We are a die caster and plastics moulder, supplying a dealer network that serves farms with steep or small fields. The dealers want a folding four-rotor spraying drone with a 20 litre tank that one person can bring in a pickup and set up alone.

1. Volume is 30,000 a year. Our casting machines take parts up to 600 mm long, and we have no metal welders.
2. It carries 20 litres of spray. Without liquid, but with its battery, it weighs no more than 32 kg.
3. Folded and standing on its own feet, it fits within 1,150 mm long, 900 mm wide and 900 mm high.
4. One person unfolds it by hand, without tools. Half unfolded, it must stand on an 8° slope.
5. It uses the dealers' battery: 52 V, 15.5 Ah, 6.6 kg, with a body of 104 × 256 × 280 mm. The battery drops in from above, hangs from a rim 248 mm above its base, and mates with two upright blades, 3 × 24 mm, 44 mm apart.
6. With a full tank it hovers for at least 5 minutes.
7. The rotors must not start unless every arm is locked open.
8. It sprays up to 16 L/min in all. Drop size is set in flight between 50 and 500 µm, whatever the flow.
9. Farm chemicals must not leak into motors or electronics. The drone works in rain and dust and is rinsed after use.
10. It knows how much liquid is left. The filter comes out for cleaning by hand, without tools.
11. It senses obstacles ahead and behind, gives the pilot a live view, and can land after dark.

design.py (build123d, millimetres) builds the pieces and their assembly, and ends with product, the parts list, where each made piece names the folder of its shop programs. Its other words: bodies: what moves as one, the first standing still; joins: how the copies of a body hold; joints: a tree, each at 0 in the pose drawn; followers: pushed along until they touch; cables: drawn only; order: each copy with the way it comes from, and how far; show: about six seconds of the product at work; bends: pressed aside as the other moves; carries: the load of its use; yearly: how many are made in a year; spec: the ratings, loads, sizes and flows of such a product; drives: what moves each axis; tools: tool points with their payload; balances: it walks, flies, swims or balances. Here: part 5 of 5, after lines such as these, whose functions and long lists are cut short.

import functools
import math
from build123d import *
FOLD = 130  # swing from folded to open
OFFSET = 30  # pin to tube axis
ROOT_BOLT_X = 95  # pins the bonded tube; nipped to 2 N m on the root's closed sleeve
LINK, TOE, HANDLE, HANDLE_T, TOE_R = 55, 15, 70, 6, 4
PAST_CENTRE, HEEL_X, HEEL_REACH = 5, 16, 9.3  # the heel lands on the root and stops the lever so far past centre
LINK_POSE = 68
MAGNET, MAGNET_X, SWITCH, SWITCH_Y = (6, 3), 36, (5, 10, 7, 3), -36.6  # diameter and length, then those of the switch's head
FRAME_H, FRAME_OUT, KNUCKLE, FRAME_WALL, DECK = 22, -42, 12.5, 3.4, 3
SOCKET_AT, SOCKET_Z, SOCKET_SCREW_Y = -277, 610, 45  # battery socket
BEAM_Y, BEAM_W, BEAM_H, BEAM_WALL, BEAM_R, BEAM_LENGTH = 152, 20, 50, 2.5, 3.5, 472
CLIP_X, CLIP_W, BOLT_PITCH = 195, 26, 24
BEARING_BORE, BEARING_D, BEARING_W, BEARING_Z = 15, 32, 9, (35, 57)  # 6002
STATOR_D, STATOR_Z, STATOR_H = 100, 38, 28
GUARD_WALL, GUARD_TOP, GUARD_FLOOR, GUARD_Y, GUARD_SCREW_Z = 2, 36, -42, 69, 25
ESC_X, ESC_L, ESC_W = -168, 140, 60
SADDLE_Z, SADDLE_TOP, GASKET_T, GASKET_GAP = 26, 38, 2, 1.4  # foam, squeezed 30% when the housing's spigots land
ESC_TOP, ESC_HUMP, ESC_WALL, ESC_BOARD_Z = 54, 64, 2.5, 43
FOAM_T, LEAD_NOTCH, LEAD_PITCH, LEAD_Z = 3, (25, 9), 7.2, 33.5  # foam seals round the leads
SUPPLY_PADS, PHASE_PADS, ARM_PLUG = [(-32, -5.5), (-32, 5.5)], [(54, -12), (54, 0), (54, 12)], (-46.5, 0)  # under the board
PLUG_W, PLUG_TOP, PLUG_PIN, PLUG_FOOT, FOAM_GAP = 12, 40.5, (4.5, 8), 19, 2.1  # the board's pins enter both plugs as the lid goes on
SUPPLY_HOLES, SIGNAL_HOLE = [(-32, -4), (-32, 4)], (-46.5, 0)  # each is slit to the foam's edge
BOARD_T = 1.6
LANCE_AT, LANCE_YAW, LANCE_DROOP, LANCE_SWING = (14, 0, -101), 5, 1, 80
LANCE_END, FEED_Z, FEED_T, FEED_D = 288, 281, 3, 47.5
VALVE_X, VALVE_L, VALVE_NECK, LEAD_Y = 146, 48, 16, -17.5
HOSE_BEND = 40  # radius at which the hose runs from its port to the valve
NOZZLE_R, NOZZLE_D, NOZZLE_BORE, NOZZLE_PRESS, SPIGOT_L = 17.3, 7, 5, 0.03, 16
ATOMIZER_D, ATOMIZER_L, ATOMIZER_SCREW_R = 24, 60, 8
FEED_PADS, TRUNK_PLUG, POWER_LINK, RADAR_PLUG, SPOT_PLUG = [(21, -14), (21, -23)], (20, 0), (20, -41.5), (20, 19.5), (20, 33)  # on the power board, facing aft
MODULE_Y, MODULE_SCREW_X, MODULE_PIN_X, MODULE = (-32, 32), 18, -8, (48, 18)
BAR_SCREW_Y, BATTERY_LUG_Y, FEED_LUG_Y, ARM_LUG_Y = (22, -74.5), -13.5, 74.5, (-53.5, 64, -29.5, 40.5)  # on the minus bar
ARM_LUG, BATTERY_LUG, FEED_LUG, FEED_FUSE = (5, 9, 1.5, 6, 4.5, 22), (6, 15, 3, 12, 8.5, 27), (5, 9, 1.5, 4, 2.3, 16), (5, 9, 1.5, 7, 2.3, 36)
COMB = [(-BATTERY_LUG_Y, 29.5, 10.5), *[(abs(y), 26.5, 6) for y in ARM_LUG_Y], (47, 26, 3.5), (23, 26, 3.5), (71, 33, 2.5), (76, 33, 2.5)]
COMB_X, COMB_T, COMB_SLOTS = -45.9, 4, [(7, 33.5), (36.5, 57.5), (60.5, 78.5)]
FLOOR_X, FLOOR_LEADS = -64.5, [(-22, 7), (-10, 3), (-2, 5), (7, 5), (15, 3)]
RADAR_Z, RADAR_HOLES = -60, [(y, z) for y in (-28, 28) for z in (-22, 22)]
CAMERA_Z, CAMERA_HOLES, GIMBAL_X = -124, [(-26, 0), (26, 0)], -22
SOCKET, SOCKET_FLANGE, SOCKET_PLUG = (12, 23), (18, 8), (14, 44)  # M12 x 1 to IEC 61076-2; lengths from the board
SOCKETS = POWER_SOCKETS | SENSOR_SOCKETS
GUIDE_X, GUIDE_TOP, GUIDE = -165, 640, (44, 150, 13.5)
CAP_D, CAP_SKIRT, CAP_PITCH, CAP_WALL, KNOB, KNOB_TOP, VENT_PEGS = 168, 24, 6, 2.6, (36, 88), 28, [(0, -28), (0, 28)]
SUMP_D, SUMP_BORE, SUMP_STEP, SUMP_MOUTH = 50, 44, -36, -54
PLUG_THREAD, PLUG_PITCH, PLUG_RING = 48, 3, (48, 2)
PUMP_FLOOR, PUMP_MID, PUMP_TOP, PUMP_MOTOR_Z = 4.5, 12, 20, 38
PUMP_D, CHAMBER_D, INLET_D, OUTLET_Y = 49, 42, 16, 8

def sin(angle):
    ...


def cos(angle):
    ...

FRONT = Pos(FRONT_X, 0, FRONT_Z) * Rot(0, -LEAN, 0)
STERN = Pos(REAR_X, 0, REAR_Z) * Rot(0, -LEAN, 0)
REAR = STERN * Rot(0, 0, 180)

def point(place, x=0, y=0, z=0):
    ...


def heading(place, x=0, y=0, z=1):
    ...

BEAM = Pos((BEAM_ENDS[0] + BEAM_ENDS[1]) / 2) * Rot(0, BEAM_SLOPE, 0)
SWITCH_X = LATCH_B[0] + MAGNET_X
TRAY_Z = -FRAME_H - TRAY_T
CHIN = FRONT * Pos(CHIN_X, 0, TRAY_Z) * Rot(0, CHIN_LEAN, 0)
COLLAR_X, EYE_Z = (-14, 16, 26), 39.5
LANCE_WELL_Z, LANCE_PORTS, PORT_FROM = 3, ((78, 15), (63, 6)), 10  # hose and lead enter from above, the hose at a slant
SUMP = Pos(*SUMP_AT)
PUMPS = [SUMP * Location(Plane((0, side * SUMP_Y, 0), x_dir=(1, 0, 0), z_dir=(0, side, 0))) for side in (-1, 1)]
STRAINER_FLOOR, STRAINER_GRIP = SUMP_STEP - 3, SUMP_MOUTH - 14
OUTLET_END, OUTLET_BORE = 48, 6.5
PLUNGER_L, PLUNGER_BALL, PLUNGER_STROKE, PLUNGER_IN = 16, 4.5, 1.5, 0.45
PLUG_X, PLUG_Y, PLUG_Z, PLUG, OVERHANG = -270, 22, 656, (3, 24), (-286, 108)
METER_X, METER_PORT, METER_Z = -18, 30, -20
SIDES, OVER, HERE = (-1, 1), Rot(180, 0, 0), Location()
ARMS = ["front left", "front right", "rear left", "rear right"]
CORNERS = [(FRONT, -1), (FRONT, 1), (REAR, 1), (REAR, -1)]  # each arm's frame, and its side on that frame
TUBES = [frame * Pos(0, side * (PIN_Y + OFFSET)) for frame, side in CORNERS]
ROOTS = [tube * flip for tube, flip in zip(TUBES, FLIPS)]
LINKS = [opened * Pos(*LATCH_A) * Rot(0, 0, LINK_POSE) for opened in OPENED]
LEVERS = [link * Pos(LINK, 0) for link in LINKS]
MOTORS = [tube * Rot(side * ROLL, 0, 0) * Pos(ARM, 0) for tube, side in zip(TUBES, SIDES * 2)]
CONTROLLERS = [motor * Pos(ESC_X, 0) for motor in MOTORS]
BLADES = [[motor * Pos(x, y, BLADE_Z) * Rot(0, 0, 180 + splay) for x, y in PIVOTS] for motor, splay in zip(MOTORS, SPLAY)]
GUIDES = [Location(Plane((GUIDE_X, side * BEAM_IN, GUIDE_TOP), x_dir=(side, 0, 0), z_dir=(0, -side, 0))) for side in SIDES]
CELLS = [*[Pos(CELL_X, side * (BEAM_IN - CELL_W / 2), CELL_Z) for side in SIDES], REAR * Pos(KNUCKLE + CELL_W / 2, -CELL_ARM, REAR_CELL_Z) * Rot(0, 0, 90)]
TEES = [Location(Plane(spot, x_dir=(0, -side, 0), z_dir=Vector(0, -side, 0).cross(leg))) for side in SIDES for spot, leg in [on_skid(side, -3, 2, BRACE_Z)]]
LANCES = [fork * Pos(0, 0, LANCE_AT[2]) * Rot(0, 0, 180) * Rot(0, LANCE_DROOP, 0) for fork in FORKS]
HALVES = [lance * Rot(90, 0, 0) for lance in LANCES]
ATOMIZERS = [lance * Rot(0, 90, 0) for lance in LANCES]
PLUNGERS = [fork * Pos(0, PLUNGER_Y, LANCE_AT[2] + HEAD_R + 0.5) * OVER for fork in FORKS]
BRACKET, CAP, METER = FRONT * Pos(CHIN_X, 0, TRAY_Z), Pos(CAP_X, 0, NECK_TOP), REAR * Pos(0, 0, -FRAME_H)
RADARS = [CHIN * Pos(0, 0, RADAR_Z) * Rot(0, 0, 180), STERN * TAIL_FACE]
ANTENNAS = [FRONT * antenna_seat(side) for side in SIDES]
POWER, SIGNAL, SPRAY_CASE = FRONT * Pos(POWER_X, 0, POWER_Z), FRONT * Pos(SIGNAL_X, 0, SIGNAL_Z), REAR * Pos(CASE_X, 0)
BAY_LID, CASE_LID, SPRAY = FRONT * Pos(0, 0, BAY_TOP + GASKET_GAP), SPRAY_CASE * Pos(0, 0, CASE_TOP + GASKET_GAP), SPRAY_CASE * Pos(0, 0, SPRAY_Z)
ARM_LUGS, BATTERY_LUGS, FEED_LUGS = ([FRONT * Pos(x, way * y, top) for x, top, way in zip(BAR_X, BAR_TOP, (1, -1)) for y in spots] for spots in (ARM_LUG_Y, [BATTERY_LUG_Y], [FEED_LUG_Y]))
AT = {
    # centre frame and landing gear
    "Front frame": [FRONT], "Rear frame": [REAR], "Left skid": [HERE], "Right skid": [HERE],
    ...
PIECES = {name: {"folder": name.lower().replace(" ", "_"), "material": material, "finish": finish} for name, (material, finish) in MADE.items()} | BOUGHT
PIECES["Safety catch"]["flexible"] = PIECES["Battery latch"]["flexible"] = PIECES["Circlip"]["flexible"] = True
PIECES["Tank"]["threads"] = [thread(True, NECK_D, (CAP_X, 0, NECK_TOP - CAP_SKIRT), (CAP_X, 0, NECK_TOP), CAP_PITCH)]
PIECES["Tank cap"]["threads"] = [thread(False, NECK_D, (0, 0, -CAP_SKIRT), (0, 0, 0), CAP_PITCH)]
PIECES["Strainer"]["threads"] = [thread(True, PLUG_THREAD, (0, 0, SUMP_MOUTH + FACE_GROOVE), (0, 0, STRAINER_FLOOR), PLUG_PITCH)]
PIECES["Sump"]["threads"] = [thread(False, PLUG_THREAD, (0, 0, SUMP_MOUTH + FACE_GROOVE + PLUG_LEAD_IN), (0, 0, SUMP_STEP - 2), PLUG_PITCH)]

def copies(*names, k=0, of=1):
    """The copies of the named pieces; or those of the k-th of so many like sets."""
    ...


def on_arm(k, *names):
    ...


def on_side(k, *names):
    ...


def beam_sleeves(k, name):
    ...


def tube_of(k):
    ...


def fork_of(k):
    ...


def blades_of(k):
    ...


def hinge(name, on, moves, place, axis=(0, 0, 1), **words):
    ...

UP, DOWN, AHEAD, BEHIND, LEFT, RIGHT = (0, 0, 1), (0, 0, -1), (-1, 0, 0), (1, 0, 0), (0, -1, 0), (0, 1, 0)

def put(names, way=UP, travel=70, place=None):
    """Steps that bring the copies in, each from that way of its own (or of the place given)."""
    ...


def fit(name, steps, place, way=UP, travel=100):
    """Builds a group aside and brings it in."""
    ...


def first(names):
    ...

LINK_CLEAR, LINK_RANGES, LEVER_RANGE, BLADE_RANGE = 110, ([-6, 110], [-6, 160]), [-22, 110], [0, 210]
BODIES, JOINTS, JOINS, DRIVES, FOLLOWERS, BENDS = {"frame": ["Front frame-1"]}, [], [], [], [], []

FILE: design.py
for k, arm in enumerate(ARMS):
    BODIES[f"{arm} arm"] = [tube_of(k), *on_arm(k, "Arm root", "Root bolt", "Root nut", "Root grommet", "Fold switch", "Arm collar", "Hinge pin", "Hinge washer", "Hinge nut", "Controller saddle",
                                                "Controller strap", "Controller housing", "Strap screw", "Controller gasket", "Harness seal", "Lead seal", "Housing screw", "Thermal pad",
                                                "Controller board", "Supply pins", "Supply plug", "Phase pins", "Phase plug", "Controller screw",
                                                "Motor clamp", "Motor foot", "Stator", "Bearing outer ring", "Bearing spring", "Circlip", "Motor guard", "Guard screw")]
    BODIES[f"{arm} arm"] += on_side(k, "Front motor bolt", "Arm lamp", "Lamp screw") if k < 2 else [fork_of(k), *on_side(k, "Fork sleeve", "Rear motor bolt", "Plunger body", "Lance bolt", "Lance washer", "Lance spring", "Lance nut")]
    BODIES[f"{arm} link"] = on_arm(k, "Latch link", "Latch pivot", "Pivot washer", "Latch nut", "Latch washer")
    BODIES[f"{arm} lever"] = on_arm(k, "Latch lever", "Fold magnet", "Safety catch", "Catch screw")
    BODIES[f"{arm} rotor"] = on_arm(k, "Motor shaft", "Rotor bell", "Magnet ring", "Bearing inner ring", "Bearing spacer", "Shaft nut", "Fan cover", "Fan screw", "Blade hub", "Hub plate", "Hub bolt",
                                    "Lower washer", "Upper washer", "Blade spring", "Blade pivot")
    link, lever = on_arm(k, "Latch link", "Latch lever")
    washers = on_arm(k, "Latch washer")
    # Each arm has its clip when folded and its latch when open; named is the one that its weight works against
    holder = on_arm(k, "Arm collar", "Arm clip") if k < 2 else on_arm(k, "Latch lever", "Arm root")
    JOINTS += [hinge(f"{arm} fold", "frame", f"{arm} arm", ROOTS[k] * Pos(0, OFFSET), DOWN, range=[0, FOLD], after={f"{arm} link": LINK_CLEAR}, holds_by=holder),
               hinge(f"{arm} link", "frame", f"{arm} link", LINKS[k], DOWN, range=LINK_RANGES[k // 2], holds_by=[washers[0], "Front frame-1" if k < 2 else "Rear frame-1"]),
               hinge(f"{arm} lever", f"{arm} link", f"{arm} lever", LEVERS[k], DOWN, range=LEVER_RANGE, holds_by=[washers[1], lever]),
               hinge(f"{arm} rotor", f"{arm} arm", f"{arm} rotor", MOTORS[k] * Pos(0, 0, BEARING_Z[1]), DOWN if k in (0, 3) else UP)]
    DRIVES += [{"joint": f"{arm} rotor", "by": on_arm(k, "Stator", "Magnet ring"), "rated": 14, "peak": 18, "speed": 12000}]
    for n, (copy, tang, bush, place, washer) in enumerate(zip(blades_of(k), on_arm(k, "Blade tang"), on_arm(k, "Blade bush"), BLADES[k], on_arm(k, "Upper washer"))):
        BODIES[f"{arm} blade {n + 1}"] = [copy, tang, bush]
        JOINS += [[copy, tang, "overmould"], [bush, copy, "press"], [bush, tang, "press"]]
        JOINTS += [hinge(f"{arm} blade {n + 1}", f"{arm} rotor", f"{arm} blade {n + 1}", place, DOWN if n else UP, range=BLADE_RANGE, holds_by=[washer, copy],
                         after={f"{arm} link": LINK_CLEAR, f"{arm} fold": FOLD})]
    frame = "Front frame-1" if k < 2 else "Rear frame-1"
    JOINS += [[copy, frame, "press"] for copy in on_arm(k, "Hinge bush")]
    JOINS += [[on_arm(k, "Bearing outer ring")[0], *on_arm(k, "Motor foot"), "press"]]
    JOINS += [[*on_arm(k, a, b), "glue"] for a, b in (("Fold magnet", "Latch lever"), ("Fold switch", "Arm root"), ("Stator", "Motor foot"), ("Magnet ring", "Rotor bell"), ("Thermal pad", "Controller housing"), ("Root grommet", "Arm root"),
                                                       *[(seal, "Controller saddle") for seal in ("Controller gasket", "Harness seal", "Lead seal")])]
    JOINS += [[copy, tube_of(k), how] for name, how in (("Arm root", "glue"), ("Arm collar", "press"), ("Motor clamp", "clamp"), ("Controller saddle", "clamp"), ("Controller strap", "clamp")) for copy in on_arm(k, name)]
    BENDS += [on_arm(k, "Safety catch", "Arm root")]
    JOINS += [[*on_arm(k, f"{kind} pins", other), how] for kind in ("Supply", "Phase") for other, how in (("Controller board", "solder"), (f"{kind} plug", "press"))]

for k, side in enumerate(("left", "right")):
    arm, skid_copy = f"rear {side} arm", f"{side.title()} skid-1"
    BODIES[f"{side} lance"] = on_side(k, "Lance shell", "Lance back", "Lance screw", "Valve", "Feed ring", "Nozzle", "Nozzle clip", "Atomizer motor", "Atomizer screw")
    BODIES[f"{side} disc"] = on_side(k, "Atomizer shaft", "Spray disc", "Disc lid", "Disc nut")
    BODIES[f"{side} detent"] = on_side(k, "Plunger ball")
    BODIES[f"{side} impeller"] = on_side(k, "Pump shaft", "Magnet screw", "Magnet hub", "Drive magnet", "Impeller magnet", "Impeller", "Carbon bush")  # two rotors, locked by the magnets through the cup's wall
    JOINTS += [hinge(f"{side} lance", arm, f"{side} lance", LANCES[k], RIGHT, range=[0, LANCE_SWING], holds_by=[*on_side(k, "Lance shell"), fork_of(k)],
                     after={f"rear {side} link": LINK_CLEAR, f"rear {side} fold": FOLD}),
               hinge(f"{side} detent", arm, f"{side} detent", PLUNGERS[k], DOWN, type="slide", range=[-PLUNGER_IN, PLUNGER_STROKE - PLUNGER_IN]),
               hinge(f"{side} disc", f"{side} lance", f"{side} disc", ATOMIZERS[k] * Pos(0, 0, FEED_Z)),
               hinge(f"{side} pump", "frame", f"{side} impeller", PUMPS[k] * Pos(0, 0, PUMP_MOTOR_Z), DOWN)]
    FOLLOWERS += [{"joint": f"{side} detent", "between": on_side(k, "Plunger ball", "Lance shell"), "toward": -1}]
    DRIVES += [{"joint": f"{side} disc", "by": on_side(k, "Atomizer motor", "Atomizer shaft"), "rated": 0.12, "peak": 0.16, "speed": 84000},
               {"joint": f"{side} pump", "by": on_side(k, "Pump motor", "Pump shaft"), "rated": 0.1, "peak": 0.14, "speed": 60000}]
    JOINS += [[copy, skid_copy, "clamp"] for copy in on_side(k, "Foot", "Brace clamp", "Brace cap")]
    JOINS += [[copy, *on_side(k, "Side beam"), "press"] for name in ("Beam sleeve", "Small sleeve") for copy in beam_sleeves(k, name)]
    JOINS += [[*on_side(k, a, b), how] for a, b, how in (("Disc lid", "Spray disc", "weld"), ("Impeller", "Impeller magnet", "overmould"), ("Magnet hub", "Drive magnet", "overmould"),
                                                          ("Carbon bush", "Impeller", "press"), ("Nozzle", "Feed ring", "press"))]
BODIES |= {"pilot camera": ["Pilot camera-1"], "cap": copies("Tank cap", "Cap seal", "Vent cover", "Vent valve"), "strainer": copies("Strainer", "Strainer seal"), "battery": ["Battery-1"]}
JOINTS += [hinge("camera tilt", "frame", "pilot camera", AT["Pilot camera"][0], LEFT, range=[-100, 10]),
           hinge("cap", "frame", "cap", CAP, type="screw", pitch=CAP_PITCH, range=[0, 360 * CAP_SKIRT / CAP_PITCH], comes_out=True),
           hinge("strainer", "frame", "strainer", SUMP * Pos(0, 0, SUMP_MOUTH), DOWN, type="screw", pitch=PLUG_PITCH, range=[0, 360 * (STRAINER_FLOOR - SUMP_MOUTH) / PLUG_PITCH], comes_out=True),
           hinge("battery", "frame", "battery", Pos(GUIDE_X, 0, GUIDE_TOP), type="slide", range=[0, 200], comes_out=True)]
DRIVES += [{"joint": "camera tilt", "by": ["Camera housing-1", "Pilot camera-1"], "rated": 0.03, "peak": 0.06, "speed": 90}]
BENDS += [["Battery latch-1", "Battery-1"]]
JOINS += [[copy, base, "glue"] for names, base in ((("Floor seal", "Lead comb", "Link antenna"), "Nose tray-1"), (("Bay gasket",), "Bay lid-1"), (("Case gasket",), "Case lid-1")) for copy in copies(*names)]
JOINS += [[copy, "Spray board-1", "solder"] for copy in copies("Power socket", "Sensor socket")]
JOINS += [["Cap seal-1", "Tank cap-1", "press"], ["Vent cover-1", "Tank cap-1", "weld"], ["Vent valve-1", "Tank cap-1", "snap"],
          ["Sump-1", "Tank-1", "weld"], *[["Tank-1", cell, "rests"] for cell in copies("Load cell")]]


def motor_steps(k):
    """Each bearing goes in from its own end of the column."""
    lower, upper = zip(on_arm(k, "Bearing outer ring"), on_arm(k, "Bearing inner ring"))
    return [*first(on_arm(k, "Motor foot")), *put(lower, DOWN), *put(on_arm(k, "Circlip"), DOWN), *put(on_arm(k, "Motor shaft"), DOWN, 90), *put(on_arm(k, "Bearing spacer")),
            *put(on_arm(k, "Bearing spring")), *put(upper), *put(on_arm(k, "Stator")), *fit(f"{ARMS[k]} bell", [*first(on_arm(k, "Rotor bell")), *put(on_arm(k, "Magnet ring"), DOWN)], MOTORS[k]),
            *[step for name in ("Shaft nut", "Fan cover", "Fan screw") for step in put(on_arm(k, name))]]


def lance_steps(k):
    side = ARMS[k].split()[1]
    atomizer = [*first(on_side(k, "Feed ring")), *put(on_side(k, "Nozzle")), *put(on_side(k, "Nozzle clip")), *put(on_side(k, "Atomizer motor", "Atomizer shaft"), DOWN), *put(on_side(k, "Atomizer screw")),
                *fit(f"{side} disc", [*first(on_side(k, "Spray disc")), *put(on_side(k, "Disc lid"), DOWN)], ATOMIZERS[k % 2]), *put(on_side(k, "Disc nut"))]
    return [*first(on_side(k, "Lance back")), *put(on_side(k, "Valve"), place=HALVES[k % 2]), *fit(f"{side} atomizer", atomizer, HALVES[k % 2]), *put(on_side(k, "Lance shell")), *put(on_side(k, "Lance screw"))]


def propeller_steps(k):
    bushed = [step for n, (copy, tang, bush) in enumerate(zip(blades_of(k), on_arm(k, "Blade tang"), on_arm(k, "Blade bush")))
              for step in fit(f"{ARMS[k]} blade {n + 1}", [*moulded_over(tang, copy), *put([bush])], MOTORS[k], UP, 70)]
    return [*put(on_arm(k, "Blade hub")), *put(on_arm(k, "Lower washer")), *bushed,
            *[step for name in ("Upper washer", "Blade spring", "Hub plate", "Hub bolt", "Blade pivot") for step in put(on_arm(k, name))]]


def arm_steps(k):
    arm, motor = ARMS[k], MOTORS[k]

    def each(*names, way=UP):
        return [step for name in names for step in put(on_arm(k, name), way)]

    steps = [*first([tube_of(k)]), *put(on_arm(k, "Arm root"), AHEAD, 150), *each("Root bolt", "Root nut", "Root grommet", "Fold switch"),
             *put(on_arm(k, "Arm collar"), BEHIND, 520),
             *each("Controller saddle"), *each("Controller strap", way=DOWN), *each("Strap screw", "Harness seal"), *each("Motor clamp"), *fit(f"{arm} motor", motor_steps(k), motor)]
    if k < 2:
        steps += [*put(on_side(k, "Front motor bolt")),
                  *fit(f"{arm} guard", [*first(on_arm(k, "Motor guard")), *put(on_side(k, "Arm lamp"), DOWN), *put(on_side(k, "Lamp screw"), UP, 100)], motor, DOWN), *each("Guard screw")]
    else:
        steps += [*fit(f"{arm} fork", [*first([fork_of(k)]), *put(on_side(k, "Plunger body", "Plunger ball"), DOWN)], motor, DOWN),
                  *put(on_side(k, "Fork sleeve"), UP, 100), *put(on_side(k, "Rear motor bolt"), UP, 150),
                  *put(on_arm(k, "Motor guard"), DOWN, 160), *each("Guard screw"), *fit(f"{arm} lance", lance_steps(k), motor, DOWN),
                  *[step for name in ("Lance washer", "Lance bolt", "Lance spring", "Lance nut") for step in put(on_side(k, name))]]
    board = fit(f"{arm} board", [*first(on_arm(k, "Controller board")), *each("Supply pins", "Phase pins", way=DOWN)], motor, DOWN)
    steps += [*put(on_arm(k, "Lead seal"), place=motor), *each("Supply plug", "Phase plug", "Controller gasket"),
              *fit(f"{arm} controller", [*first(on_arm(k, "Controller housing")), *each("Thermal pad", way=DOWN), *board, *each("Controller screw")], motor), *each("Housing screw")]
    return steps if k < 2 else steps + propeller_steps(k)


def latch_steps(k):
    on_frame, on_lever = ([step for copy in stack for step in put([copy])] for stack in zip(*[on_arm(k, name) for name in ("Latch pivot", "Pivot washer", "Latch nut")]))
    washer, lever_washer = on_arm(k, "Latch washer")
    lever = [*first(on_arm(k, "Latch lever")), *[step for name in ("Fold magnet", "Safety catch", "Catch screw") for step in put(on_arm(k, name))], *put([lever_washer]),
             *put(on_arm(k, "Latch link"), AHEAD, 100), *on_lever]
    return [*put([washer]), *fit(f"{ARMS[k]} latch", lever, LINKS[k], BEHIND), *on_frame]


def moulded_over(insert, plastic):
    return [*first([insert]), *put([plastic], DOWN)]


def pump_steps(k):
    side = ("left", "right")[k]
    front_ring, back_ring = on_side(k, "Thrust ring")
    wet = [*first(on_side(k, "Pump cup")), *put([back_ring], DOWN), *put(on_side(k, "Spindle"), DOWN), *put(on_side(k, "Pump seal"), DOWN),
           *fit(f"{side} impeller", [*moulded_over(*on_side(k, "Impeller magnet", "Impeller")), *put(on_side(k, "Carbon bush"))], PUMPS[k], DOWN), *put([front_ring], DOWN)]
    drive = [*first(on_side(k, "Pump motor", "Pump shaft")), *fit(f"{side} magnet hub", moulded_over(*on_side(k, "Drive magnet", "Magnet hub")), PUMPS[k], DOWN), *put(on_side(k, "Magnet screw"))]
    housing = [*first(on_side(k, "Pump housing")), *put(on_side(k, "Inlet seal"), DOWN), *put(on_side(k, "Hose clip"))]
    return [*fit(f"{side} pump housing", housing, PUMPS[k]), *put(on_side(k, "Pump mount screw")),
            *fit(f"{side} wet end", wet, PUMPS[k]), *fit(f"{side} pump drive", drive, PUMPS[k]), *put(on_side(k, "Pump screw"))]


def all_of(*names, way=UP, travel=70):
    return [step for name in names for step in put(copies(name), way, travel)]


def frame_steps(k):
    return [*first([("Front frame-1", "Rear frame-1")[k]]), *put(on_side(k, "Hinge bush")), *put(on_side(k, "Stop screw"))]


def beam_steps(k):
    return [*first(on_side(k, "Side beam")), *put(beam_sleeves(k, "Small sleeve"))]


def skid_steps(k):
    skid_copy = ("Left skid-1", "Right skid-1")[k]
    return [*first([skid_copy]), *[{"put": [foot], "along": skid_copy} for foot in on_side(k, "Foot")], *put(on_side(k, "Foot screw")), *put(on_side(k, "Foot nut"))]


SIGNAL_STEPS = [*first(["Signal board-1"]), *all_of("Radio module", "Flight module", "Module screw")]
CHIN_STEPS = [*first(["Sensor bracket-1"]), *put(["Radar-1", "Camera housing-1", "Pilot camera-1"], BEHIND), *put(on_side(0, "Radar screw")), *all_of("Camera screw")]
TRAY_STEPS = [*first(["Nose tray-1"]), *all_of("Floor seal", travel=90), *put(copies("Lead comb", "Link antenna"), place=FRONT), *all_of("Spotlight", way=DOWN), *all_of("Spotlight screw", travel=90),
              *fit("chin", CHIN_STEPS, FRONT, DOWN), *all_of("Bracket screw", "Power board", "Power board screw", travel=90), *fit("avionics", SIGNAL_STEPS, FRONT), *all_of("Signal board screw", "Bus bar", "Bar screw")]
SPRAY_STEPS = [*first(["Spray case-1"]), *all_of("Socket seal"), *fit("spray board", [*first(["Spray board-1"]), *all_of("Power socket", "Sensor socket")], SPRAY), *all_of("Spray board screw"),
               *fit("case lid", [*first(["Case lid-1"]), *all_of("Case gasket", way=DOWN)], SPRAY), *all_of("Case lid screw")]
TANK_STEPS = [*first(["Tank-1"]), *all_of("Sump", way=DOWN), *all_of("Sensor seal", "Level sensor"), *pump_steps(0), *pump_steps(1),
              *fit("strainer", [*first(["Strainer-1"]), *all_of("Strainer seal", travel=110)], SUMP, DOWN, 120)]
CAP_STEPS = [*first(["Tank cap-1"]), *all_of("Cap seal", "Vent valve", way=DOWN), *all_of("Vent cover")]
GUIDE_STEPS = [*first(["Battery guide-2"]), *all_of("Battery latch", "Keeper screw", "Keeper nut")]
ORDER = [
    *frame_steps(0), *fit("left beam", beam_steps(0), HERE, LEFT, 150), *fit("right beam", beam_steps(1), HERE, RIGHT, 150), *fit("rear frame", frame_steps(1), REAR, AHEAD, 150),
    *all_of("Beam sleeve", "Beam bolt", "Beam nut"), *put(["Battery guide-1"]), *fit("latched guide", GUIDE_STEPS, GUIDES[1]), *all_of("Guide bolt", "Guide nut"),
    *put(["Load cell-1"], RIGHT), *put(["Load cell-2", "Load cell-3"], LEFT), *all_of("Cell bolt", "Cell nut", "Cell screw"), *all_of("Arm clip", way=LEFT, travel=200), *all_of("Clip bolt", "Clip nut"),
    *fit("left skid", skid_steps(0), FRONT, DOWN), *fit("right skid", skid_steps(1), FRONT, DOWN), *all_of("Leg bolt"), *fit("nose", TRAY_STEPS, FRONT, AHEAD, 200), *all_of("Tray screw"),
    *put(["Brace clamp-1", "Brace cap-2"], UP, place=TEES[0]), *put(["Brace-1"], DOWN), *put(["Brace cap-1", "Brace clamp-2"], DOWN, place=TEES[0]), *all_of("Tee screw", "Tee nut", "Brace bolt", "Brace nut"),
    *all_of("Flow meter", way=DOWN), *all_of("Meter screw"), *fit("spray case", SPRAY_STEPS, REAR, DOWN), *all_of("Case screw"), *put(copies("Battery socket", "Socket blade")), *all_of("Socket screw"),
    *[step for k in range(4) for step in (*fit(f"{ARMS[k]} arm", arm_steps(k), ROOTS[k], LEFT, 250), *put(on_arm(k, "Hinge pin"), UP, 85), *put(on_arm(k, "Hinge washer")), *put(on_arm(k, "Hinge nut")),
                                             *latch_steps(k))],
    *all_of("Cable lug", "Feed lug", "Feed fuse", "Battery lug", "Lug washer", "Battery lug washer", "Lug screw", "Battery lug screw"),
    *fit("bay lid", [*first(["Bay lid-1"]), *all_of("Bay gasket", way=DOWN)], FRONT), *all_of("Bay screw"),
    *fit("nose cover", [*first(["Nose cover-1"]), *all_of("Antenna", "Antenna nut")], FRONT, UP, 160), *all_of("Nose screw", "Deck screw"),
    *fit("tail", [*first(["Tail cover-1"]), *put(["Radar-2"], BEHIND), *put(on_side(1, "Radar screw"))], STERN, UP, 200), *all_of("Tail screw"),
    *fit("tank", TANK_STEPS, HERE, UP, 520), *all_of("Power plug", "Sensor plug"), *fit("cap", CAP_STEPS, CAP), *propeller_steps(0), *propeller_steps(1), *all_of("Battery", travel=320),
]


BEAM_WAY = [(-234, 9), (-184, 11.5), (-166, 8), (-146, -1), (-130, 4), (-110, 12.5), (-92, 9), (-72, 0), (-52, -2), (55, -2), (130, -8), (182, -15), (234, -14)]  # between the sleeves
RED, DARK, HOSE = "#a01c1c rubber", "black rubber", "#d9dadf plastic hose"


def run(body, place, *spots):
    """A stretch of a cable: its body, and its points with the way that is up at each."""
    return [(body, point(place, *spot), heading(place)) for spot in spots]


def directions(stops):
    steps = [(b[1] - a[1]).normalized() for a, b in zip(stops, stops[1:])]
    return [(a + b).normalized() for a, b in zip([steps[0], *steps], [*steps, steps[-1]])]


def beside(stops, right, up):
    """The same stretch for a neighbour in the bundle."""
    across = [along.cross(stop[2]).normalized() for stop, along in zip(stops, directions(stops))]
    return [(body, spot + side * right + side.cross(along) * up, top) for (body, spot, top), side, along in zip(stops, across, directions(stops))]


def cable(d, finish, *stretches):
    stops = [stop for stretch in stretches for stop in stretch]
    return {"d": d, "finish": finish, "through": [[body, list(spot), list(along)] for (body, spot, _), along in zip(stops, directions(stops))]}


def through_comb(y, side=1):
    """A lead's way out of the bay."""
    height = next(z for along, z, _ in COMB if along == abs(y))
    return run("frame", FRONT, (COMB_X - COMB_T - 1, side * y, height), (COMB_X + 3, side * y, height))


def through_floor(n):
    return run("frame", FRONT, *[(FLOOR_X, FLOOR_LEADS[n][0], z) for z in (COMB_T + 1 - FRAME_H, TRAY_Z - 2)])


def from_lug(place, lug):
    *_, barrel, _, reach = lug
    return run("frame", place, (reach, 0, barrel / 2), (reach + 2, 0, barrel / 2))


def from_plug(name, *spots):
    """A lead from the spray board, and on by points of the rear frame."""
    (x, y), end = SOCKETS[name], SOCKET_PLUG[1]
    return [*run("frame", SPRAY, (x, y, -end), (x, y, -end - 6)), *run("frame", REAR, *spots)]


# The harness at a front and at a rear hinge: its last point on the frame, and on the arm the top of its loop and its way into the root.
HINGE_LOOPS = [(-18, 205, 50), (27, 6, 52), (39, 2, 44)], [(1, 200, -54), (25, 8, 43), (38, 0, 27)]


def arm_cables(k):
    """Supply pair and signal lead from the nose to a controller, its three phases, and the leads of its fold switch and lamp."""
    arm, (frame, side), s = f"{ARMS[k]} arm", CORNERS[k], SIDES[k % 2]
    over = 1 if k < 2 else -1  # the front harnesses loop over their hinges, the rear ones under
    (off_x, off_y, off_z), *loop = HINGE_LOOPS[k // 2]
    if k < 2:
        trunk = run("frame", FRONT, (-31, s * 76, 28), (-29, s * 100, 27), (-29, s * 135, 26), (-16, s * 176, 28))
    else:
        trunk = [*run("frame", FRONT, (-22, s * 44, 27), (-4, s * 70, 26), (2, s * 118, 26), (16, s * 147, 27)),
                 *run("frame", Pos(0, s * BEAM_Y) * BEAM, *[(x, 0, z) for x, z in BEAM_WAY]),
                 *run("frame", frame, (16, side * 158, -35))]
    trunk += run("frame", frame, (off_x, side * off_y, off_z))
    trunk += run(arm, TUBES[k], *[(x, -side * y, over * z) for x, y, z in (*loop, (50, 0, 12), (72, 8, 0), (ROOT_BOLT_X, 12, 0), (160, 6, 0))])
    trunk += run(arm, CONTROLLERS[k], (-110, 0, -6), (-62, 0, 2))
    lugs = ((ARM_LUGS[k], ARM_LUG_Y[k]), (ARM_LUGS[4 + (k ^ 1)], -ARM_LUG_Y[k ^ 1]))
    cables = [cable(6, DARK, from_lug(lug, ARM_LUG), through_comb(y), beside(trunk, -3.1 * hand, 0), run(arm, CONTROLLERS[k], (hole[0] - 5, 3.2 * hand, 16), (*hole, SADDLE_Z), (*hole, SADDLE_Z + 2.5 + FOAM_GAP)))
              for (lug, y), hand, hole in zip(sorted(lugs, key=lambda pair: pair[1]), SIDES, SUPPLY_HOLES)]
    to_plug = run(arm, CONTROLLERS[k], (SIGNAL_HOLE[0] - 3, 0, 16), (*SIGNAL_HOLE, SADDLE_Z + 4), (*ARM_PLUG, ESC_BOARD_Z - 4))
    (x, y), slot_y = ARM_PLUGS[k], COMB[5 + k // 2][0]
    cables += [cable(3.5, DARK, run("frame", SIGNAL, (x, y, -3), (x + 18, y, -4), (x + 42, s * slot_y, -4)), through_comb(slot_y, s), beside(trunk, 0, 4.2), to_plug)]
    cables += [cable(5, DARK, run(arm, CONTROLLERS[k], *[(x, LEAD_PITCH * n, LEAD_Z) for x in (PHASE_PADS[0][0] + PLUG_W / 2, ESC_L / 2)]),
                     run(arm, MOTORS[k], (-76, 5.4 * n, 31), (-54, 5.4 * n, 30), (-42, 5.4 * n, STATOR_Z - 4))) for n in (-1, 0, 1)]
    # The cores of switch and lamp share the signal lead's sheath through the seal, and branch off inside the tube.
    cables += [cable(2.5, DARK, run(arm, ROOTS[k], (SWITCH_X, SWITCH_Y + SWITCH[1], 0), (SWITCH_X, -21, 0), (SWITCH_X + 14, -12, 0)), run(arm, CONTROLLERS[k], (-110, 0, 10), (-64, 0, 11)), to_plug)]
    if k < 2:
        cables += [cable(3, DARK, to_plug[::-1], run(arm, CONTROLLERS[k], (-44, 11, 8), (-26, 13, 2)), run(arm, MOTORS[k], (0, 8, 0), (41, 4, -4), (45, 0, -26), (26, 0, -37), (18, 0, GUARD_FLOOR)))]
    return cables


# A loop of hose inboard of the lance, which its swing takes up: the points that stay with the arm, and those that go with the lance.
SLACK, LANCE_LOOP = [(-240, 125, -88)], [(81, 43, 79), (67, 11, 56)]
PUMP_HOSES = [(1, 36, -97), (-1, -38, -102)]  # the middle of each bend from pump to flow meter
HINGE_HOSE = [(-11, 107, -48), (10, 161, -65), (13, 184, -65), (58, -16, -48)]  # under the rear frame; the last point is on the arm


def spray_lines(k):
    """Hoses from pump to disc, and the leads of one side's pump, valve, atomizer, load cell, spotlight and antennas."""
    s, side, hand = SIDES[k], CORNERS[k + 2][1], ("left", "right")[k]
    arm, lance, jack = f"rear {hand} arm", f"{hand} lance", MODULE[1] - 7
    *under_frame, under_root = [(x, side * y, z) for x, y, z in HINGE_HOSE]
    along_arm = [*run("frame", REAR, *under_frame),
                 *run(arm, TUBES[k + 2], under_root, (CLIP_X - 30, 0, -EYE_Z - 2), (CLIP_X + 21, 0, -EYE_Z), (CLIP_X + 80, 0, -EYE_Z - 2)),
                 *run(arm, MOTORS[k + 2], *[(x, -side * y, z) for x, y, z in SLACK]), *run(lance, LANCES[k], *[(x, side * y, z) for x, y, z in LANCE_LOOP])]
    to_valve = run(lance, HALVES[k], *[(VALVE_X - 36 - HOSE_BEND * sin(a), HOSE_BEND * (1 - cos(a)), 0) for a in range(75, -1, -15)])
    lead_x = LANCE_PORTS[1][0]
    return [
        cable(11, HOSE, run("frame", PUMPS[k], (OUTLET_END - 16, OUTLET_Y, PUMP_MID), (OUTLET_END + 2, OUTLET_Y, PUMP_MID)),
              run("frame", METER, PUMP_HOSES[k], (METER_X, side * METER_PORT, -66), (METER_X, side * METER_PORT, -48))),
        cable(11, HOSE, run("frame", METER, (METER_X, side * 58, METER_Z), (METER_X, side * 76, METER_Z)), along_arm, to_valve),
        cable(9, HOSE, run(lance, HALVES[k], (VALVE_X + 36, 0, 0), (VALVE_X + 40, 0, 0)), run(lance, ATOMIZERS[k], (0, NOZZLE_R, FEED_Z - ATOMIZER_L + 2), (0, NOZZLE_R, FEED_Z - 2))),
        cable(4, DARK, from_plug(f"{hand} lance", (-52, side * 88, -80), (-26, side * 102, -72)), beside(along_arm, -side * 12, 0)[1:-1],
              run(lance, HALVES[k], (lead_x, 55, 0), (lead_x - 6, 36, 0), (lead_x, 15, 0), (lead_x + 12, 0, -9), (100, -6, -12), (VALVE_X - 32, LEAD_Y + 2, -3), (VALVE_X - 25, LEAD_Y, 0), (VALVE_X - 10, LEAD_Y + 1, 0))),
        cable(3, DARK, run(lance, HALVES[k], (VALVE_X + 10, LEAD_Y + 1, 0), (VALVE_X + 25, LEAD_Y, 0), (200, -12, 4), (FEED_Z - ATOMIZER_L, -6, 6))),
        cable(4, DARK, from_plug(f"{hand} pump", (-46, side * 16, -92), (0, side * 16, -98)), run("frame", PUMPS[k], (50, s * 30, 50), (21, 0, 62))),
        cable(2.5, DARK, run("frame", CELLS[k], (20, 0, -14), (24, 0, -44)), run("frame", UNDER_BEAMS[k], (-50, -s * 9), (-20, -s * 6), (160, -s * 6), (190, -s * 6)),
              from_plug(f"{hand} cell", (-72, side * 72, -92), (0, side * 88, -84), (50, side * 122, -46))[::-1]),
        cable(3, DARK, run("frame", AT["Spotlight"][k], (6, 0, -20), (18, -s * 8, -18)), run("frame", FRONT, (-74, s * 34, -42)), through_floor((1, 4)[k])[::-1], run("frame", FRONT, (-66, 30, -6)), to_socket(SPOT_PLUG)),
        cable(2.5, DARK, run("frame", ANTENNAS[k], (0, 0, -16), (0, 0, -24)), run("frame", FRONT, (-26, s * 122, 44), (-34, s * 86, 38)), through_comb(COMB[-2][0], s)[::-1],
              run("frame", FRONT, (-70, s * 68, 35), (-90, 30 + s * 34, 36)), run("frame", AT["Flight module"][0], (MODULE[0] / 2, s * 16, jack))),
        cable(2.5, DARK, run("frame", AT["Link antenna"][k], (0, 0, 1), (6, 0, 10)), run("frame", FRONT, (-52, s * 124, 30), (-35, s * 92, 33)), through_comb(COMB[-1][0], s)[::-1],
              run("frame", FRONT, (-68, s * 72, 35), (-90, s * 62, 36.5), (-97, s * 30 - 24, 36.5)), run("frame", AT["Radio module"][0], (MODULE[0] / 2, s * 16, jack))),
    ]


def to_socket(spot):
    """A lead's end at the power board's rear edge."""
    return run("frame", POWER, (spot[0] + 19, spot[1], 5), (spot[0] + 6, spot[1], 5))


UNDER_BEAMS = [Pos(0, side * BEAM_Y) * BEAM * Pos(0, 0, -BEAM_H / 2 - 3) for side in SIDES]
ARM_PLUGS, SIGNAL_LINK, CAMERA_PLUG = [(23, -54), (23, 54), (23, -42), (23, 42)], (21.5, -7), (23, 13)  # under the signal board, facing aft
# Rails. 52 V, 350 A peak: the battery, whose own switch is the main switch, feeds the socket, by 35 mm2 the bus bars and, by 10 mm2 pairs, the four controllers (88 A each);
#   each controller's MOSFET bridge feeds its stator by three phase leads. It makes its own 12 V and 3.3 V, for its arm's fold switch and lamp too.
#   52 V, 17 A: fused at the plus bar, by 2.5 mm2 to the power board; 15 A of it, fused again, by the trunk under the left beam to the spray board, which fuses each pump and atomizer.
#   Power board: 52 V, switched, for the spotlights; 12 V, 1 A each for the front radar and for the cameras with their tilt servo; 5 V, 2 A from any two of three converters for both modules.
#   Spray board: 12 V, 1 A each for the two switched valves and for flow meter and rear radar; 5 V for the three load cells and the level switch.
#   Its sensor sockets: 5 V on pin 1, 12 V on pin 2, 0 V on pin 3, signals on pins 4 and 5.
# Signals. One CAN bus joins the flight module to the controllers, which report their fold switches: four shut latches allow arming. The rotors are sensorless and have no brakes.
#   A second joins it to radio, cameras, radars, the pumps' and atomizers' own drivers and the spray board, which reads load cells, flow meter and level switch.
#   Video runs by Ethernet from the cameras to the radio module. The radio's motor stop and the battery's switch cut the drives.
#   Without a link the flight module flies back, lands and stops the rotors; on the ground it stops them at once.
CABLES = [
    *[line for k in range(4) for line in arm_cables(k)], *spray_lines(0), *spray_lines(1),
    *[cable(10.5, finish, from_lug(lug, BATTERY_LUG)[:1], through_comb(BATTERY_LUG_Y, way)[1:], run("frame", FRONT, (-20, way * BATTERY_LUG_Y, 30)), run("frame", HERE, (PLUG_X - 13, way * BATTERY_LUG_Y, SOCKET_Z + 2)))
      for lug, way, finish in zip(BATTERY_LUGS, (1, -1), (DARK, RED))],
    cable(3.5, DARK, from_lug(FEED_LUGS[0], FEED_LUG), run("frame", FRONT, (-53, 70, 12), (-58, 48, 4), (-64, 10, 6), (-88, -11, 6)), run("frame", POWER, (*FEED_PADS[0], 7), (*FEED_PADS[0], BOARD_T))),
    cable(3.5, RED, from_lug(FEED_LUGS[1], FEED_FUSE), run("frame", FRONT, (-53, -72, 18), (-62, -62, 6), (-96, -33, 6)), run("frame", POWER, (*FEED_PADS[1], 7), (*FEED_PADS[1], BOARD_T))),
    cable(4, DARK, to_socket(POWER_LINK)[::-1], run("frame", FRONT, (-72, -30, 2)), run("frame", SIGNAL, (SIGNAL_LINK[0] + 26, SIGNAL_LINK[1], -5), (*SIGNAL_LINK, -3))),
    cable(5, DARK, run("frame", CHIN, (6, 0, RADAR_Z), (20, 0, RADAR_Z)), run("frame", FRONT, (-84, 7, -56)), through_floor(3)[::-1], run("frame", FRONT, (-76, 10, -4)), to_socket(RADAR_PLUG)),
    cable(5, DARK, run("frame", CHIN, (6, 0, CAMERA_Z), (20, 0, CAMERA_Z)), run("frame", FRONT, (-80, -2, -76)), through_floor(2)[::-1], run("frame", FRONT, (-68, 8, 4)),
          run("frame", SIGNAL, (CAMERA_PLUG[0] + 20, CAMERA_PLUG[1], -4), (*CAMERA_PLUG, -3))),
    cable(7, DARK, to_socket(TRUNK_PLUG)[::-1], through_floor(0), run("frame", FRONT, (-52, -44, -42), (10, -134, -33)), run("frame", UNDER_BEAMS[0], (-190, -1, -4), *[(x, -1, -1) for x in (-160, 0, 160, 190)]),
          from_plug("trunk", (-46, 52, -92), (6, 78, -92), (52, 130, -54))[::-1]),
    cable(5, DARK, run("frame", RADARS[1], (-6, 0, 0), (-30, 0, 0)), from_plug("radar", (-122, -12, -90))[::-1]),
    cable(3, DARK, run("frame", METER, (-38, 0, METER_Z), (-46, 0, METER_Z - 2)), from_plug("meter", (-82, 6, -78), (-62, 0, -62))[::-1]),
    cable(2.5, DARK, run("frame", CELLS[2], (20, 0, -14), (20, 0, -40)), from_plug("rear cell", (-76, -30, -94), (-40, -4, -96), (10, 0, -82))[::-1]),
    cable(3, DARK, run("frame", AT["Level sensor"][0], (0, 0, 12), (0, 0, 24)), from_plug("level", (-76, 30, -100), (-20, 6, -108))[::-1]),
]


def every(kind, value, arms=ARMS):
    return {f"{arm} {kind}": value for arm in arms}


def hooked(lever):
    """Where the link stands while the lever's toe slides into the hook."""
    along, across = LINK - TOE * cos(lever - PAST_CENTRE), TOE * sin(lever - PAST_CENTRE)
    return LINK_POSE + math.degrees(math.atan2(across, along) + math.asin(TOE * sin(PAST_CENTRE) / math.hypot(along, across)))


SHOW = [
    {"move": every("link", LINK_CLEAR) | every("lever", 45), "seconds": 0.5},
    {"move": every("fold", FOLD, ARMS[:2]), "seconds": 1},
    {"move": every("fold", FOLD, ARMS[2:]), "seconds": 1},
    *[{"move": every("link", hooked(lever)) | every("lever", lever), "seconds": 0.15} for lever in (45, 30, 15, 0)],
    {"move": every("blade 1", 90) | every("blade 2", 90) | every("lance", LANCE_SWING, ("left", "right")), "seconds": 1},
    {"move": every("rotor", 720) | every("disc", 720, ("left", "right")) | every("pump", 720, ("left", "right")) | {"camera tilt": -60}, "seconds": 2, "steady": True},
]

product = {
    "name": "Folding spray quadrotor, 20 L",
    "yearly": 30000,
    "pieces": PIECES, "bodies": BODIES, "joins": JOINS, "joints": JOINTS, "drives": DRIVES, "followers": FOLLOWERS, "bends": BENDS,
    "cables": CABLES, "order": ORDER, "show": SHOW,
    "tools": [{"on": "Tank-1", "at": [50, 0, 550], "payload_kg": 20}],
    "carries": [{"on": ["Tank-1"], "newtons": 200}],
    "balances": True,
    "spec": {"grams": 32000, "volts": 52.22, "watts": 18400,
             "flows": [{"of": "water", "bar": 1.6, "in": list(point(pump, 0, 0, -4)), "out": list(point(pump, OUTLET_END - 2, OUTLET_Y, PUMP_MID)), "bore": 6} for pump in PUMPS]},
}
